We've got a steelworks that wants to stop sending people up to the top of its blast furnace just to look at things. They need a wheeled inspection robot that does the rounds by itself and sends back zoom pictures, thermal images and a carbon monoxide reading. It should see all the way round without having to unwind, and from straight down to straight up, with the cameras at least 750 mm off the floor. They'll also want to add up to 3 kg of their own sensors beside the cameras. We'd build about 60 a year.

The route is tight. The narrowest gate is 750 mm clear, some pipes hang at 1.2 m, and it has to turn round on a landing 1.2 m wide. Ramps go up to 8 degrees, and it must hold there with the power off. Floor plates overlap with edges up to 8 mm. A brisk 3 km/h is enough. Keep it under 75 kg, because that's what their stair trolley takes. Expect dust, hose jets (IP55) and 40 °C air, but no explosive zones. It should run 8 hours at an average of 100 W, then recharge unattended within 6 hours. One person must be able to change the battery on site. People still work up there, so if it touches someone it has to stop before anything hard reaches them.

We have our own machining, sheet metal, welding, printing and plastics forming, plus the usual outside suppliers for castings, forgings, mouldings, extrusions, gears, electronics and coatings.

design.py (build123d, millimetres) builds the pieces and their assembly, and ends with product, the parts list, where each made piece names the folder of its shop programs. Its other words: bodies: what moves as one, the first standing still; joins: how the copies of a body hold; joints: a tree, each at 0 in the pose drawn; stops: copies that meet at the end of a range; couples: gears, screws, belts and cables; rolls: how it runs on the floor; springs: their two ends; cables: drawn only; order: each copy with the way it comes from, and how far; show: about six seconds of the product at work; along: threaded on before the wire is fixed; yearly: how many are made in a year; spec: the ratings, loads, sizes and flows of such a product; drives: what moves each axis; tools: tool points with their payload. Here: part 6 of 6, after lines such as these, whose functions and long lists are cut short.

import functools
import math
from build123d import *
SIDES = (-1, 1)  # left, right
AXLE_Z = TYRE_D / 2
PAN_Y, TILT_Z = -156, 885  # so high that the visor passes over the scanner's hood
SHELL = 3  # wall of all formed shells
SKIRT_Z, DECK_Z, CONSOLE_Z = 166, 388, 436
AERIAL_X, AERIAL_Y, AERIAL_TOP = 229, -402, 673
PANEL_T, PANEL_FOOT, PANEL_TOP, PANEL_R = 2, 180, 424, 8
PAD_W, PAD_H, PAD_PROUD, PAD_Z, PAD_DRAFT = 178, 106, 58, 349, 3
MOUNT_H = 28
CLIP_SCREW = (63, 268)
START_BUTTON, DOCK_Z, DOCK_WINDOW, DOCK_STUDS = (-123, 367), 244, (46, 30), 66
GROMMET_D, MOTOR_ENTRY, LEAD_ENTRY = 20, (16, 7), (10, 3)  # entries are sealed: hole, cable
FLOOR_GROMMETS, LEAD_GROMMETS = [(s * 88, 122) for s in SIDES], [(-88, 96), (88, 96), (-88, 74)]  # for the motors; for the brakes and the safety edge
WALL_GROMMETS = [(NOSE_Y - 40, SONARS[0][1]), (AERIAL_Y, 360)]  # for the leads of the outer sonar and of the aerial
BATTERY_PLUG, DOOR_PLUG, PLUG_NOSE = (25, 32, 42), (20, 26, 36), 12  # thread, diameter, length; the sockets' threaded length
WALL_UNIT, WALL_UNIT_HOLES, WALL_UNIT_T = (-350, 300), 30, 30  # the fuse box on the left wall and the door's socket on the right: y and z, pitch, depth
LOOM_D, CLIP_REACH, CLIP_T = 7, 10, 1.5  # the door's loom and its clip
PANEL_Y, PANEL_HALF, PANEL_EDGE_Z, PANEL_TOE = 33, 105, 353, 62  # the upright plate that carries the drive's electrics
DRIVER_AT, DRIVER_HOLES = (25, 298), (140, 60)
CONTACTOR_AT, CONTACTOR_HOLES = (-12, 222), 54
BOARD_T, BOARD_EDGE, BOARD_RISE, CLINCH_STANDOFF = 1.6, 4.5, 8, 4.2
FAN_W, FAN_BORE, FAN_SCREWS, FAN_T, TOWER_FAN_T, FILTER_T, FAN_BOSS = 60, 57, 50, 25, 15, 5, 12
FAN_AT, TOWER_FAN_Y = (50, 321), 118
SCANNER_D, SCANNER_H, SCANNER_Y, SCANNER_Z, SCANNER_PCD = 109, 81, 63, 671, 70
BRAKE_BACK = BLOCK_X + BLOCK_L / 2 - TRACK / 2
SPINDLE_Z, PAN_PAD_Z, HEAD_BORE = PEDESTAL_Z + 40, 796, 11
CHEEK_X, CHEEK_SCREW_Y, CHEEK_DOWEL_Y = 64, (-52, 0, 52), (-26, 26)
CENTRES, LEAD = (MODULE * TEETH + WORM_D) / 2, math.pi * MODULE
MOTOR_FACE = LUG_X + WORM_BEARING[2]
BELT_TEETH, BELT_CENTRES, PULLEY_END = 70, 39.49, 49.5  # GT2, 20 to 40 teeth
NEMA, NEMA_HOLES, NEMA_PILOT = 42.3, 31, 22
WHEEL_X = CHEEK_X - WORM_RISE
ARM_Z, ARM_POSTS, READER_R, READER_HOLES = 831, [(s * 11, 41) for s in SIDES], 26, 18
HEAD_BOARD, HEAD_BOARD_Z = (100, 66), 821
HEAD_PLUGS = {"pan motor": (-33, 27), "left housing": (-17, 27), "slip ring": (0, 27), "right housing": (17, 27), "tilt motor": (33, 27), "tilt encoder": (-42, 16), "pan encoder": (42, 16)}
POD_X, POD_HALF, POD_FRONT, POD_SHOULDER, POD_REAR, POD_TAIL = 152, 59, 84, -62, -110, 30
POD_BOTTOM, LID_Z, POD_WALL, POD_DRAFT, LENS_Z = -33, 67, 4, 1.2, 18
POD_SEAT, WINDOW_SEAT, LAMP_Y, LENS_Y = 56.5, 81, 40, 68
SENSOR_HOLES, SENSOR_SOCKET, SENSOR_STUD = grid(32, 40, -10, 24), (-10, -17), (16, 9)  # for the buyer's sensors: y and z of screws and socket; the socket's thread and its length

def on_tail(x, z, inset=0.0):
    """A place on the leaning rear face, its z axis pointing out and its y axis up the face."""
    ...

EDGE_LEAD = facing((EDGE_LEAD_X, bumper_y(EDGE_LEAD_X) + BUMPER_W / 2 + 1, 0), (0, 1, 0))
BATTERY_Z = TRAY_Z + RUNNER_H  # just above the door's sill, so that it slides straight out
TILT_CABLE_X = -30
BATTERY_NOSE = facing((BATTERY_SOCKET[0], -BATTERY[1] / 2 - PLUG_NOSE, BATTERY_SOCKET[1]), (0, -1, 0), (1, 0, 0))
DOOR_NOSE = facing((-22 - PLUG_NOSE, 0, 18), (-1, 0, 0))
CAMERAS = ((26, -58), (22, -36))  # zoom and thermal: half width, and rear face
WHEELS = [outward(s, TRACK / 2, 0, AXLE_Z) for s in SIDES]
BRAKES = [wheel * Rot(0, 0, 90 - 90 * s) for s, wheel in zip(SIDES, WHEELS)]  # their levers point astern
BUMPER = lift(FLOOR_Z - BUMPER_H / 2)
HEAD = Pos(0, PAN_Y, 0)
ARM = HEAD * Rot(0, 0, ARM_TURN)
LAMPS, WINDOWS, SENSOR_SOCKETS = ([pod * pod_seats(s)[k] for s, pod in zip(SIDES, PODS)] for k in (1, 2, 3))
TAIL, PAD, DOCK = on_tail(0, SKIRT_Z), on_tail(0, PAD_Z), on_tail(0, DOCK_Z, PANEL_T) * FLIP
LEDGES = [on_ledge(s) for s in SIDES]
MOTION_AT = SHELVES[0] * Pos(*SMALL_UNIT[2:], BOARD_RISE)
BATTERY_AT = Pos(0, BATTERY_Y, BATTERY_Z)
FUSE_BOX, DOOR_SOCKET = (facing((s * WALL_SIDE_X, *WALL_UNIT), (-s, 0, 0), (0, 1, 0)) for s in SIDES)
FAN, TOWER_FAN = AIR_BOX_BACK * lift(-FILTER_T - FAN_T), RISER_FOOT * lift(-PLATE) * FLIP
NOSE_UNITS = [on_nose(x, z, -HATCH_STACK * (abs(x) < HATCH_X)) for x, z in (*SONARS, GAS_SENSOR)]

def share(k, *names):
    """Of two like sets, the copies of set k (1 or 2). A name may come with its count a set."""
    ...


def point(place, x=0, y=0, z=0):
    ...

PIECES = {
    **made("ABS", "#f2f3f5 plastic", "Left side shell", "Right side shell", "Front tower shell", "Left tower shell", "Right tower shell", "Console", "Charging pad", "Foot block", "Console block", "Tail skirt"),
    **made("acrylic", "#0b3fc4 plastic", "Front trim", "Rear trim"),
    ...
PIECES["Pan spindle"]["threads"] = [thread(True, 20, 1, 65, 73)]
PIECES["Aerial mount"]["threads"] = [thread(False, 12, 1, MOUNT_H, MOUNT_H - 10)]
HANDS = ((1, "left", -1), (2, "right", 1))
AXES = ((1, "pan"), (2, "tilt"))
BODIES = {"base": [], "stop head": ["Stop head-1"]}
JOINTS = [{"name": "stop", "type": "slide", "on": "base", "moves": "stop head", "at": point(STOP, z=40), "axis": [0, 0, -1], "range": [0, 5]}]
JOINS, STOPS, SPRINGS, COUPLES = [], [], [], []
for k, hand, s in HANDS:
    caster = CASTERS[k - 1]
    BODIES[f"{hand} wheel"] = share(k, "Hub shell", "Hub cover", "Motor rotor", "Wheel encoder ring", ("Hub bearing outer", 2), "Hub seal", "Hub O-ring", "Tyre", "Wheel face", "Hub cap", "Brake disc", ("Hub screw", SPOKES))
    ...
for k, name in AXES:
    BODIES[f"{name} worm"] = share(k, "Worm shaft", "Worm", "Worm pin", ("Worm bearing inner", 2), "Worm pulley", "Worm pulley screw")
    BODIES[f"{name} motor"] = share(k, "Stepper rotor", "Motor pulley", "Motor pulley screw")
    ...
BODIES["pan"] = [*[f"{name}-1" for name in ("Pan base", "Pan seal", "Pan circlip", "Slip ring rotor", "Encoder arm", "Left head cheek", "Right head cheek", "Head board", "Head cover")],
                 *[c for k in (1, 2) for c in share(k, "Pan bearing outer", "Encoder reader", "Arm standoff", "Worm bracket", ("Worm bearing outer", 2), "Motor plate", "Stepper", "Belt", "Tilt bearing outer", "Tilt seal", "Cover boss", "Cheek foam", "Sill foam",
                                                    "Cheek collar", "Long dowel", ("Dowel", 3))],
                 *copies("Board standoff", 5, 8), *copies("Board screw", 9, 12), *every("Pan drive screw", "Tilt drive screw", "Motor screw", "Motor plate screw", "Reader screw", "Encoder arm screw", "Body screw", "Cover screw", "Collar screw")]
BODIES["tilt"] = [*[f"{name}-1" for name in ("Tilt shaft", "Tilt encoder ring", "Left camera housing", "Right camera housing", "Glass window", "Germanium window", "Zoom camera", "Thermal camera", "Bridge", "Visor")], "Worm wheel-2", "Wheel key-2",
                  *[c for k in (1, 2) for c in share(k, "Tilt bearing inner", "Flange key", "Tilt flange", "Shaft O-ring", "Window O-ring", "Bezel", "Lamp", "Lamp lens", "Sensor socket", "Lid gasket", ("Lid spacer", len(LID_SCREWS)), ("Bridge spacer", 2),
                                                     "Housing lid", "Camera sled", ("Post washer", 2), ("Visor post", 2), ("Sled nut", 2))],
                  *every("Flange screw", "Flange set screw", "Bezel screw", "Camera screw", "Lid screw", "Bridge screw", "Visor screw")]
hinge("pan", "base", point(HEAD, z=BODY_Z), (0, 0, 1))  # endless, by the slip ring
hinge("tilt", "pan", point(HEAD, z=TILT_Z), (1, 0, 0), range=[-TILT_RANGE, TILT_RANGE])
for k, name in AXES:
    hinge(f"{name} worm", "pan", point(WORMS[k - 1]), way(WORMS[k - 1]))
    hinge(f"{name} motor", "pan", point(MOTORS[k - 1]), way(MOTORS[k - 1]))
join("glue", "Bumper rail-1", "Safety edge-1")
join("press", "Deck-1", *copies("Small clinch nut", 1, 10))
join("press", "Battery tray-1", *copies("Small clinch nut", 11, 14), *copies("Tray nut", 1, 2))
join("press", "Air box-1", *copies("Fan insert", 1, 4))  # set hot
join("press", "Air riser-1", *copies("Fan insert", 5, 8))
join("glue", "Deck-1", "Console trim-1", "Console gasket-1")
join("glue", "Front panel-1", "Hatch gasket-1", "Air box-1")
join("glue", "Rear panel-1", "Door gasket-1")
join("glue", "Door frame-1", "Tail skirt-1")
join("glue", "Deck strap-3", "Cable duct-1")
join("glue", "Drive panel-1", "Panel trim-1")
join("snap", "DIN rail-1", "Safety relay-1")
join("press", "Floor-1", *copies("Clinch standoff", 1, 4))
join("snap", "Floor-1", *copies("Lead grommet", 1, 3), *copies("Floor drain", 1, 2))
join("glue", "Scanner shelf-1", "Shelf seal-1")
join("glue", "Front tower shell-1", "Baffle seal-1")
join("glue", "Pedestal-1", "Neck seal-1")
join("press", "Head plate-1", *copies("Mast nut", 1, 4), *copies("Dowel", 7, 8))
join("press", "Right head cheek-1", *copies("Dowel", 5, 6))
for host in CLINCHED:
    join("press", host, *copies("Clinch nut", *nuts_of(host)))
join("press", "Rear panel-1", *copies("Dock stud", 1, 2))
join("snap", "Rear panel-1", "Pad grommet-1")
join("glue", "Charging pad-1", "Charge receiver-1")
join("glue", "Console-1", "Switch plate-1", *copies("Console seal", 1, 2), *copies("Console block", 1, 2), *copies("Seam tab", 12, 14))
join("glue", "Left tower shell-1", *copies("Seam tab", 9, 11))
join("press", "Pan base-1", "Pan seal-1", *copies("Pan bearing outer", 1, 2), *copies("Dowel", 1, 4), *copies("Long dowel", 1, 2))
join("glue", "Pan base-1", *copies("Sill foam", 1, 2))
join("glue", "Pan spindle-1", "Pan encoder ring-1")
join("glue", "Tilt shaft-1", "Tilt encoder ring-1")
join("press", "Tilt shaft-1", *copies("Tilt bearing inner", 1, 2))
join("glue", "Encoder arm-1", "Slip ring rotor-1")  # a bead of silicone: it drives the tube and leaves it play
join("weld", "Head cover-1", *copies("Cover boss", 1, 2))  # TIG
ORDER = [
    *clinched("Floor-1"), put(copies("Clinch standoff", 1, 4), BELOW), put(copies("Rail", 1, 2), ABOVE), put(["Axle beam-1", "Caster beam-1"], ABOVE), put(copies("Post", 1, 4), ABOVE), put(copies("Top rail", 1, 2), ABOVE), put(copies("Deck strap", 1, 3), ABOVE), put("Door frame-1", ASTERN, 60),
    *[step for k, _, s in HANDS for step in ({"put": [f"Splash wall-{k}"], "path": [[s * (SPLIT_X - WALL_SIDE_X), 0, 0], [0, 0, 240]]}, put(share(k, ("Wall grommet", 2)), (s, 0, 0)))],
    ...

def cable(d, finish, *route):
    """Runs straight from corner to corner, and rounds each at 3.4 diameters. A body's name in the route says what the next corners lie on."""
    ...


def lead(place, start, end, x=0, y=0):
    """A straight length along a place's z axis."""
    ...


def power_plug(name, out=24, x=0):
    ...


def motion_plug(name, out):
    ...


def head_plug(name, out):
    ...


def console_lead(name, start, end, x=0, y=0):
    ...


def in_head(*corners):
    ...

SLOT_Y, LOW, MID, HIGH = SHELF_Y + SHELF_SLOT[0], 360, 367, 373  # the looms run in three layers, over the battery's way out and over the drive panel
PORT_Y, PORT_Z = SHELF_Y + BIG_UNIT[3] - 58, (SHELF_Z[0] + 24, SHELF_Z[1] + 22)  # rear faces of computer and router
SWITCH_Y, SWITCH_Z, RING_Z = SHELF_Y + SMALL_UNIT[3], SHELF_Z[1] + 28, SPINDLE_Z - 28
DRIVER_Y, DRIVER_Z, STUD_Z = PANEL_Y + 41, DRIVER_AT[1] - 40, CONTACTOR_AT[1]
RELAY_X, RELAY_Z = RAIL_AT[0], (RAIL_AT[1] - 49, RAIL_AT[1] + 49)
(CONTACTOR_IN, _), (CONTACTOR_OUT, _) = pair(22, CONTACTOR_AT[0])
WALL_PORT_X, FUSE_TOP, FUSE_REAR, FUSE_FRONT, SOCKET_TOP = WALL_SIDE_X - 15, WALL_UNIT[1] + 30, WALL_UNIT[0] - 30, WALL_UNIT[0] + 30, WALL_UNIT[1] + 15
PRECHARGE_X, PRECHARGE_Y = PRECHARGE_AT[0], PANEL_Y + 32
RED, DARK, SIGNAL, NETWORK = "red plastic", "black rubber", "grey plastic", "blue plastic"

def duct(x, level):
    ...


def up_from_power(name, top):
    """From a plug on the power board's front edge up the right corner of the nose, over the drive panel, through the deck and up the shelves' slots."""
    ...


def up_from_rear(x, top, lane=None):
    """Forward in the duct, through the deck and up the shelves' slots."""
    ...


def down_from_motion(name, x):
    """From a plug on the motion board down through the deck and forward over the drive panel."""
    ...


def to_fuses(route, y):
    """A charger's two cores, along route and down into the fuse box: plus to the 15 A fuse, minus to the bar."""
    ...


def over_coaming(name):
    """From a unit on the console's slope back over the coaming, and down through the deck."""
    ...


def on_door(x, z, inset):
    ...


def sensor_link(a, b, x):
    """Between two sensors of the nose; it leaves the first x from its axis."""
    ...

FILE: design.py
# Electrics. The looms are tied to the frame every 150 mm, and the boards are conformally coated.
# Cooling: the nose's fan presses 2 l/s of filtered air into the sealed bay. The tower's fan lifts 4 l/s from there to the computer's fins and over the router; the air sinks past the units,
#   and half leaves by the tower's notches while half returns through the deck. With 46 W in the tower and 20 in the bay, the tower's air is 11 K warmer than the air outside.
# 25.6 V, 40 A: battery, its plug, main fuse, isolator, then the contactor and the servo driver (10 mm2). All 24 V units bear 20 to 30 V.
#   Servo driver: both hub motors, 10 A rated and 25 A peak each, with their Hall sensors and encoders, by one 7 mm screened cable through each axle
#   (3 x 1.3 mm2 in ETFE, 1.9 across, and 8 x 0.08 mm2, 0.7 across), in a glass-fibre sleeve where it leaves the axle for the stator.
#   Its two brake outputs hold the wheels' brakes open (0.8 A to release, 0.2 A to hold); their supply comes through the safety relay, so they close whenever it, the isolator or the battery cuts out.
#   The brakes give 10 N m a wheel, and 7 hold the loaded robot on 10 degrees. The driver brakes with 11 N m at most; the casters would lift at 13.
# 29.2 V, 8 A: the charge receiver and the charging socket feed the battery through its 15 A fuse (2.5 mm2), ahead of the isolator, so the robot charges while it is dead.
#   The charger's plug grounds the socket's third contact, and the motion board then blocks the drives.
#   The receiver, the start button and the dock sensor share one loom with a service loop and a keyed plug, so that the rear panel can be set down and unplugged.
# 25.6 V, 10 A, from the contactor's live stud to the power board's XT60 plug (5.3 mm2, which the main fuse guards), fused there: computer 1.5 A, head 3.5 A, safety relay with brakes and contactor 2 A.
#   Each voltage has its own kind of plug on that board: VH for 25.6 V, two-pole XH for 12 V, three-pole XH for 5 V.
#   Safety relay: reads the stop button (two channels), the safety edge and the reset button. At once it cuts the supplies of the head and of the brakes, and the driver ramps down;
#   0.05 s later it opens both of the driver's safe-torque-off inputs and drops the contactor (coil 0.2 A). It resets only if the contactor's mirror contact and the driver report both cuts open.
#   At a reset the precharge unit fills the driver's capacitors through 10 ohm (2.6 A), and passes the coil's current only once they hold 90% of the battery's voltage.
#   Scanner and sonars slow the robot from 1.5 m before an obstacle, and to 0.08 m/s within 0.5 m. With 3 mm for the edge to switch and 20 ms to react, the loaded robot then stops
#   in 6 mm on the level and in 8 mm down 10 degrees; the edge leads every rigid part by more than 10 mm.
# 12 V, 3 A, from the power board: router, network switch, scanner and both fans, which share a plug.
# 5 V, 3 A, from the power board: motion board, and through it the sonars and the gas sensor (RS-485), the dock sensor and the start button.
#   Motion board: CAN to the servo driver and to the head board, RS-485 to the battery (charge, current, temperature), USB to the computer.
#   It holds reverse to 0.08 m/s and turns to 8.5 degrees a second. While the battery charges, it has the power board switch computer and scanner off, by the third pole of its 5 V plug,
#   and the head board the cameras and the sensors' sockets, until the battery is full.
#   Like plugs have one pin order: three-pole XH for 5 V and the dock sensor, four-pole XH for the sensors, five-pole XH for USB, four-pole PH for CAN, three-pole PH for the battery.
#   Computer: speaker and microphone. Router: the three aerials.
# Head, through the slip ring: 25.6 V (4 ways), CAN (2) and two Ethernet links (8); 4 ways are free. Head board: both steppers (1.7 A peak a phase from drivers of 3 A, a third of it at rest), both encoders (5 V),
#   and one cable to each housing, on plugs of one pin order, for its camera (12 V, Ethernet), its lamp (25.6 V, switched) and its sensor socket (25.6 V 0.5 A, CAN); it hangs in a loop that feeds the tilt.
PACK_PLUG, PACK_PLUG_END = BATTERY_AT * BATTERY_NOSE, BATTERY_PLUG[2] + 2 - PLUG_NOSE
LOOM_X, LOOM_INSET, LOOP_Z = CLIP_SCREW[0] - CLIP_REACH, PANEL_T + CLIP_T + LOOM_D / 2, BATTERY_Z + 8
LOOM_START, LOOM_TURN = lead(DOOR_SOCKET * DOOR_NOSE, DOOR_PLUG[2] + 2 - PLUG_NOSE, 52)
LOOM_FORK, SOCKET_END = on_door(LOOM_X, CLIP_SCREW[1] + 12, LOOM_INSET), (-75, -352, HIGH)
CABLES = [
    *[cable(6, colour, *lead(PACK_PLUG, PACK_PLUG_END, 54, 0, u), (-WALL_PORT_X, *point(PACK_PLUG, 0, u, 54)[1:]), (-WALL_PORT_X, FUSE_REAR, WALL_UNIT[1] + u)) for colour, u in ((RED, 4), (DARK, -4))],
    cable(6, RED, (-WALL_PORT_X, FUSE_REAR + 8, FUSE_TOP), (-WALL_PORT_X, FUSE_REAR + 8, LOW), *console_lead("Isolator", CONSOLE_Z - LOW, 34, -5)),
    cable(6, RED, *console_lead("Isolator", 34, CONSOLE_Z - LOW, 5), *duct(-27, LOW), (-27, -45, LOW), (-57, PANEL_Y + 60, LOW), (-57, PANEL_Y + 60, STUD_Z), (CONTACTOR_IN - 4, PANEL_Y + 60, STUD_Z)),
    cable(6, RED, (CONTACTOR_OUT, PANEL_Y + 63, STUD_Z + 4), (CONTACTOR_OUT, PANEL_Y + 63, DRIVER_Z), (CONTACTOR_OUT, DRIVER_Y, DRIVER_Z)),
    cable(6, DARK, *[(-WALL_PORT_X, FUSE_FRONT + y, z) for y, z in ((0, WALL_UNIT[1]), (22, WALL_UNIT[1]), (22, MID))], duct(-17, MID)[0], duct(-17, LOW)[1], (-17, 22, LOW), (12, 100, LOW), (12, 100, DRIVER_Z), (12, DRIVER_Y, DRIVER_Z)),
    cable(4.5, RED, *[(CONTACTOR_IN, PANEL_Y + y, STUD_Z) for y in (64, 84)], (-61, PANEL_Y + 84, STUD_Z - 5), *power_plug("battery", 42, -3.6)[::-1]),
    cable(4.5, DARK, (20, DRIVER_Y, DRIVER_Z), (20, 112, DRIVER_Z), (20, 112, 204), (-41, 112, 204), *power_plug("battery", 34, 3.6)[::-1]),
    cable(LOOM_D, DARK, LOOM_START, LOOM_TURN, (*LOOM_TURN[:2], LOOP_Z), (60, -385, LOOP_Z), (-40, -385, LOOP_Z), on_door(-40, LOOP_Z, 16), on_door(LOOM_X, LOOP_Z, LOOM_INSET),
          on_door(LOOM_X, CLIP_SCREW[1] + 24, LOOM_INSET), on_door(LOOM_X, PAD_Z, 45), on_door(0, PAD_Z, 45), point(PAD, z=PAD_PROUD - SHELL - 32)),
    *to_fuses([(WALL_PORT_X, WALL_UNIT[0] + 14, z) for z in (SOCKET_TOP, LOW)], WALL_UNIT[0] + 14),
    cable(7, DARK, *console_lead("Charging socket", 18, 60), SOCKET_END), *to_fuses([SOCKET_END], SOCKET_END[1]),
    cable(2, SIGNAL, SOCKET_END, (9, -340, HIGH), *up_from_rear(9, 488), *motion_plug("socket", 40)[::-1]),
    cable(3.5, SIGNAL, *lead(PACK_PLUG, PACK_PLUG_END, 47, -7), (-108, *point(PACK_PLUG, z=47)[1:]), (-108, -395, HIGH), (27, -325, HIGH), *up_from_rear(48, 494, 27), *motion_plug("battery", 46)[::-1]),
    cable(3, DARK, *power_plug("relay", 40), (RELAY_X - 4, 108, 222), (RELAY_X - 4, 108, RELAY_Z[0])),
    cable(3, SIGNAL, (RELAY_X + 6, PANEL_Y + 44, RELAY_Z[0]), (RELAY_X + 6, PANEL_Y + 44, 232), (CONTACTOR_AT[0] - 21, PANEL_Y + 44, 232)),  # the mirror contact
    cable(3, DARK, *[(x, PANEL_Y + 20, z) for x, z in ((RELAY_X - 2, RELAY_Z[0]), (RELAY_X - 2, 198), (-40, 198))], (22, PANEL_Y + 50, 198), (PRECHARGE_X + 9, PANEL_Y + 50, STUD_Z - 3), (PRECHARGE_X + 9, PRECHARGE_Y, STUD_Z - 3)),
    cable(3, DARK, (PRECHARGE_X - 17, PANEL_Y + 20, STUD_Z + 10), (CONTACTOR_AT[0] + 21, PANEL_Y + 20, STUD_Z + 10)),  # the coil
    *[cable(2, RED, (stud, PANEL_Y + 64, STUD_Z + 2), (stud, PANEL_Y + y, STUD_Z + 2), (PRECHARGE_X + x, PANEL_Y + y, STUD_Z + 2), (PRECHARGE_X + x, PRECHARGE_Y, STUD_Z + 2))
      for stud, x, y in ((CONTACTOR_IN + 2, 2, 78), (CONTACTOR_OUT, -4, 72))],  # the precharge, across the contactor
    cable(3, DARK, *[(x, PANEL_Y + 30, z) for x, z in ((RELAY_X + 9, RELAY_Z[0]), (RELAY_X + 9, 228), (RELAY_X + 30, 228), (RELAY_X + 30, 275), (DRIVER_AT[0] - 63, 275))]),  # the brakes' supply
    cable(3, SIGNAL, *[(x, PANEL_Y + 25, z) for x, z in ((RELAY_X + 6, RELAY_Z[0]), (RELAY_X + 6, 233), (RELAY_X + 27, 233), (RELAY_X + 27, 265), (DRIVER_AT[0] - 64, 265))]),  # safe torque off, and its report
    cable(4, SIGNAL, *console_lead("Stop button", 47, CONSOLE_Z - MID), (20, -378, MID), *duct(-3, MID), (RELAY_X - 2, -30, MID), (RELAY_X - 2, 100, MID), (RELAY_X - 2, 100, RELAY_Z[1])),
    cable(3, SIGNAL, *console_lead("Reset button", 24, CONSOLE_Z - MID), *duct(-9, MID), (RELAY_X - 8, -32, MID), (RELAY_X - 8, 100, MID), (RELAY_X - 8, 100, RELAY_Z[1])),
    *[cable(1.5, colour, *lead(BUMPER * EDGE_LEAD, -1, -30, u), *[(LEAD_GROMMETS[2][0] + u, LEAD_GROMMETS[2][1], z) for z in (140, RELAY_Z[0])]) for colour, u in ((RED, -0.75), (DARK, 0.75))],  # twin flex
    cable(3, DARK, *power_plug("fan", 50), (96, 140, 260), *[point(FAN, -x, 0, 12) for x in (46, FAN_W / 2)]),
    cable(3, DARK, *power_plug("fan", 40, 3), (102, 145, 250), (102, 140, HIGH + 4), *[(x, TOWER_FAN_Y, HIGH + 4) for x in (50, FAN_W / 2)]),
    cable(4, DARK, *up_from_power("computer", PORT_Z[0]), (-27, PORT_Y, PORT_Z[0])),
    cable(3, DARK, *up_from_power("router", PORT_Z[1]), (27, PORT_Y, PORT_Z[1])),
    cable(3, DARK, *up_from_power("switch", SWITCH_Z - 12), (-9, SWITCH_Y + 40, SWITCH_Z - 12)),
    cable(3, DARK, *up_from_power("motion", 482), *motion_plug("power", 34)[::-1]),
    cable(3, DARK, *up_from_power("scanner", 630), (3, SCANNER_Y, 630), (3, SCANNER_Y, SCANNER_Z)),
    cable(4, DARK, *power_plug("head", 45), (RELAY_X + 7, 104, 222), (RELAY_X + 7, 104, RELAY_Z[0])),
    cable(4, DARK, (RELAY_X + 7, 50, RELAY_Z[1]), (RELAY_X + 7, 50, HIGH), (-58, 5, HIGH), (-58, 5, 412), (-45, SLOT_Y, 412), (-45, SLOT_Y, 657), (-5, PAN_Y, 657), (-5, PAN_Y, RING_Z)),
    cable(3, SIGNAL, *down_from_motion("driver", 15), (15, PANEL_Y + 50, HIGH), (15, PANEL_Y + 50, DRIVER_AT[1] + 40), (15, PANEL_Y + 38, DRIVER_AT[1] + 40)),
    cable(3, SIGNAL, *down_from_motion("sensors", 21), (21, 40, HIGH), (-38, 70, HIGH), (-38, 129, HIGH), *lead(NOSE_UNITS[4], -45, -22, 3)),
    sensor_link(4, 1, -3), sensor_link(1, 0, 5), sensor_link(1, 2, -5), sensor_link(2, 3, -5),
    cable(3, SIGNAL, *motion_plug("head", 56), (-21, SLOT_Y, 504), (-21, SLOT_Y, 662), (0, PAN_Y + 6, 662), (0, PAN_Y + 6, RING_Z)),
    cable(3.5, SIGNAL, *motion_plug("computer", 22), (58, SLOT_Y - 10, 470), (58, PORT_Y, 470)),
    cable(3, SIGNAL, *lead(on_tail(*START_BUTTON), -26, -42), on_door(-70, 325, 20), on_door(LOOM_X - 12, 320, 12), LOOM_FORK),

    cable(3, SIGNAL, *lead(DOCK, 33, 48), on_door(30, CLIP_SCREW[1] + 8, 48), LOOM_FORK),
    *[cable(3, SIGNAL, *[(WALL_PORT_X, WALL_UNIT[0] - y, z) for z in (SOCKET_TOP, HIGH)], (x, -315, HIGH), *up_from_rear(x, MOTION_AT.position.Z + out), *motion_plug(name, out)[::-1])
      for name, x, y, out in (("start", -15, 6, 26), ("dock", -3, 0, 22))],
    cable(3, DARK, *over_coaming("Microphone"), *up_from_rear(-21, PORT_Z[0]), (-21, PORT_Y, PORT_Z[0])),
    cable(3, DARK, *over_coaming("Speaker"), *up_from_rear(3, PORT_Z[0]), (3, PORT_Y, PORT_Z[0])),
    cable(3, DARK, *console_lead("Satellite aerial", 14, CONSOLE_Z - HIGH), (-90, -315, HIGH), *up_from_rear(-33, PORT_Z[1] - 10, -31), (-33, PORT_Y, PORT_Z[1] - 10)),
    *[cable(3, DARK, *lead(ledge, MOUNT_H - 8, -30), (s * 156, AERIAL_Y, 252), *[(s * x, *WALL_GROMMETS[1]) for x in (156, 118)], (s * 100, -305, HIGH), *up_from_rear(s * 39, PORT_Z[1], s * 36), (s * 39, PORT_Y - 8, PORT_Z[1])) for s, ledge in zip(SIDES, LEDGES)],
    cable(5, NETWORK, (33, PORT_Y, 474), (33, SLOT_Y, 474), (33, SLOT_Y, 606), (30, SWITCH_Y, 606), (30, SWITCH_Y, SWITCH_Z)),
    cable(5, NETWORK, (15, PORT_Y, PORT_Z[1]), (15, SLOT_Y, PORT_Z[1]), (15, SLOT_Y, 610), (15, SWITCH_Y, 610), (15, SWITCH_Y, SWITCH_Z)),
    cable(5, NETWORK, (0, SWITCH_Y, SWITCH_Z), (0, SWITCH_Y, 620), (-2, SCANNER_Y, 620), (-2, SCANNER_Y, SCANNER_Z)),
    *[cable(5, NETWORK, (x, SWITCH_Y, SWITCH_Z), (x, SWITCH_Y, 615), (u, PAN_Y + v, 665), (u, PAN_Y + v, RING_Z)) for x, u, v in ((-15, 6, 0), (-30, 0, -6))],
    cable(5, SIGNAL, "pan", *in_head((0, 0, SPINDLE_Z), (0, 0, HEAD_BOARD_Z + HEAD_PLUGS["slip ring"][1])), head_plug("slip ring", 20)[0]),
    cable(3, DARK, "pan", *head_plug("pan motor", CHEEK_X - BOARD_RISE + MOTOR_FACE - 40)),
    cable(3, DARK, "pan", *head_plug("tilt motor", 24), *in_head((-32, CENTRES, TILT_Z + 7), (WHEEL_X - BELT_CENTRES - NEMA / 2, CENTRES, TILT_Z + 7))),
    cable(2, SIGNAL, "pan", *head_plug("tilt encoder", 12), *in_head((-44, -42, TILT_Z), (-44, -READER_R, TILT_Z), (8 - CHEEK_X, -READER_R, TILT_Z))),
    cable(2, SIGNAL, "pan", *head_plug("pan encoder", 14), *[point(ARM, x, READER_R, ARM_Z - 4) for x in (-28, -12.5)]),
]
for (k, hand, s), (x, y), entry, wheel, brake, lamp, (half, back) in zip(HANDS, FLOOR_GROMMETS, LEAD_GROMMETS, WHEELS, BRAKES, LAMPS, CAMERAS):
    CABLES += [
        cable(MOTOR_ENTRY[1], DARK, (s * 28, DRIVER_Y, DRIVER_Z), (s * 28, y, DRIVER_Z), (x, y, 205), (x, y, AXLE_Z), (x, 0, AXLE_Z), point(wheel, z=-30)),
        cable(LEAD_ENTRY[1], DARK, (32 + 6 * k, DRIVER_Y, DRIVER_Z), (32 + 6 * k, 106, DRIVER_Z), (32 + 6 * k, 106, 210), (*entry, 210), (*entry, 138), *lead(brake, BRAKE_BACK - 62, BRAKE_BACK, 0, -40)),
        cable(2.5, RED, *[point(wheel, *p) for p in ((0, -1.5, -30), (0, -1.5, -17), (-30, -1.5, -19), (-48.2, -5.6, -20))]),
        cable(1.6, SIGNAL, *[point(wheel, *p) for p in ((0, 2, -30), (0, 2, -15), (-30, 2, -15), (-32, 14, -20))]),
        cable(3.5, SIGNAL, "pan", *head_plug(f"{hand} housing", 15), *in_head((-41, s * 35, TILT_Z - 75), (-36, s * 5, TILT_Z - 75), (TILT_CABLE_X - 2, s * 5, TILT_Z - 45)),
              "tilt", *in_head((TILT_CABLE_X, s * 1.9, TILT_Z), (s * 120, s * 1.9, TILT_Z), (s * 120, -80, TILT_Z), (s * POD_X, -80, TILT_Z + LENS_Z), (s * POD_X, back, TILT_Z + LENS_Z))),
        cable(2.5, SIGNAL, "tilt", *in_head(*[(s * (POD_X + x), SENSOR_SOCKET[0], TILT_Z + z) for x, z in ((half, 8), (37, 8), (37, SENSOR_SOCKET[1]), (POD_SEAT - SENSOR_STUD[1], SENSOR_SOCKET[1]))])),
        *[cable(1.6, colour, "tilt", *in_head(*[(s * (POD_X + x), 20, TILT_Z + LENS_Z + z) for x in (half, 37)]), *[tuple(Vector(p) + (0, 0, z)) for p in lead(lamp, -19.5, -9)]) for colour, z in ((RED, 1), (DARK, -1))],
    ]

product = {
    "name": "Wheeled inspection robot",
    "yearly": 60,
    "pieces": PIECES,
    "bodies": BODIES,
    "joins": JOINS,
    "joints": JOINTS,
    "stops": STOPS,
    "springs": SPRINGS,
    "couples": COUPLES,
    "rolls": {"along": [0, 1, 0], "wheels": [[f"{hand} {joint}", f"{tyre}-{k}"] for joint, tyre in (("wheel", "Tyre"), ("caster", "Caster tread")) for k, hand, _ in HANDS]},
    # Head axes: a third of the stepper's 0.42 N m, through 100:1 at a worm efficiency of 0.3, gives 4 N m; the worms lock themselves.
    "drives": [*[{"joint": f"{hand} wheel", "by": share(k, "Motor stator", "Motor rotor"), "rated": 8, "peak": 20, "speed": 460, "brake": True} for k, hand, _ in HANDS],
               *[{"joint": name, "by": share(k, "Stepper", "Stepper rotor"), "rated": 4, "peak": 6, "speed": speed} for (k, name), speed in zip(AXES, (40, 12))]],
    "tools": [{"on": "Bridge-1", "at": point(HEAD, z=TILT_Z + LENS_Z), "payload_kg": 3}],
    "cables": CABLES,
    "order": ORDER,
    "show": [{"move": {"roll": 500}, "seconds": 1.5}, {"move": {"pan": -90, "tilt": 15}, "seconds": 1.2}, {"light": True, "seconds": 0.4}, {"move": {"pan": 95, "tilt": 50}, "seconds": 1.8},
             {"move": {"pan": 30, "tilt": -42}, "seconds": 1.2}, {"move": {"pan": 0, "tilt": 0, "roll": 900}, "seconds": 1.2}],
    "spec": {"size": [535, 710, 985], "grams": 55000, "volts": 25.6, "watts": 100, "run_hours": 8, "ip": 55},
}
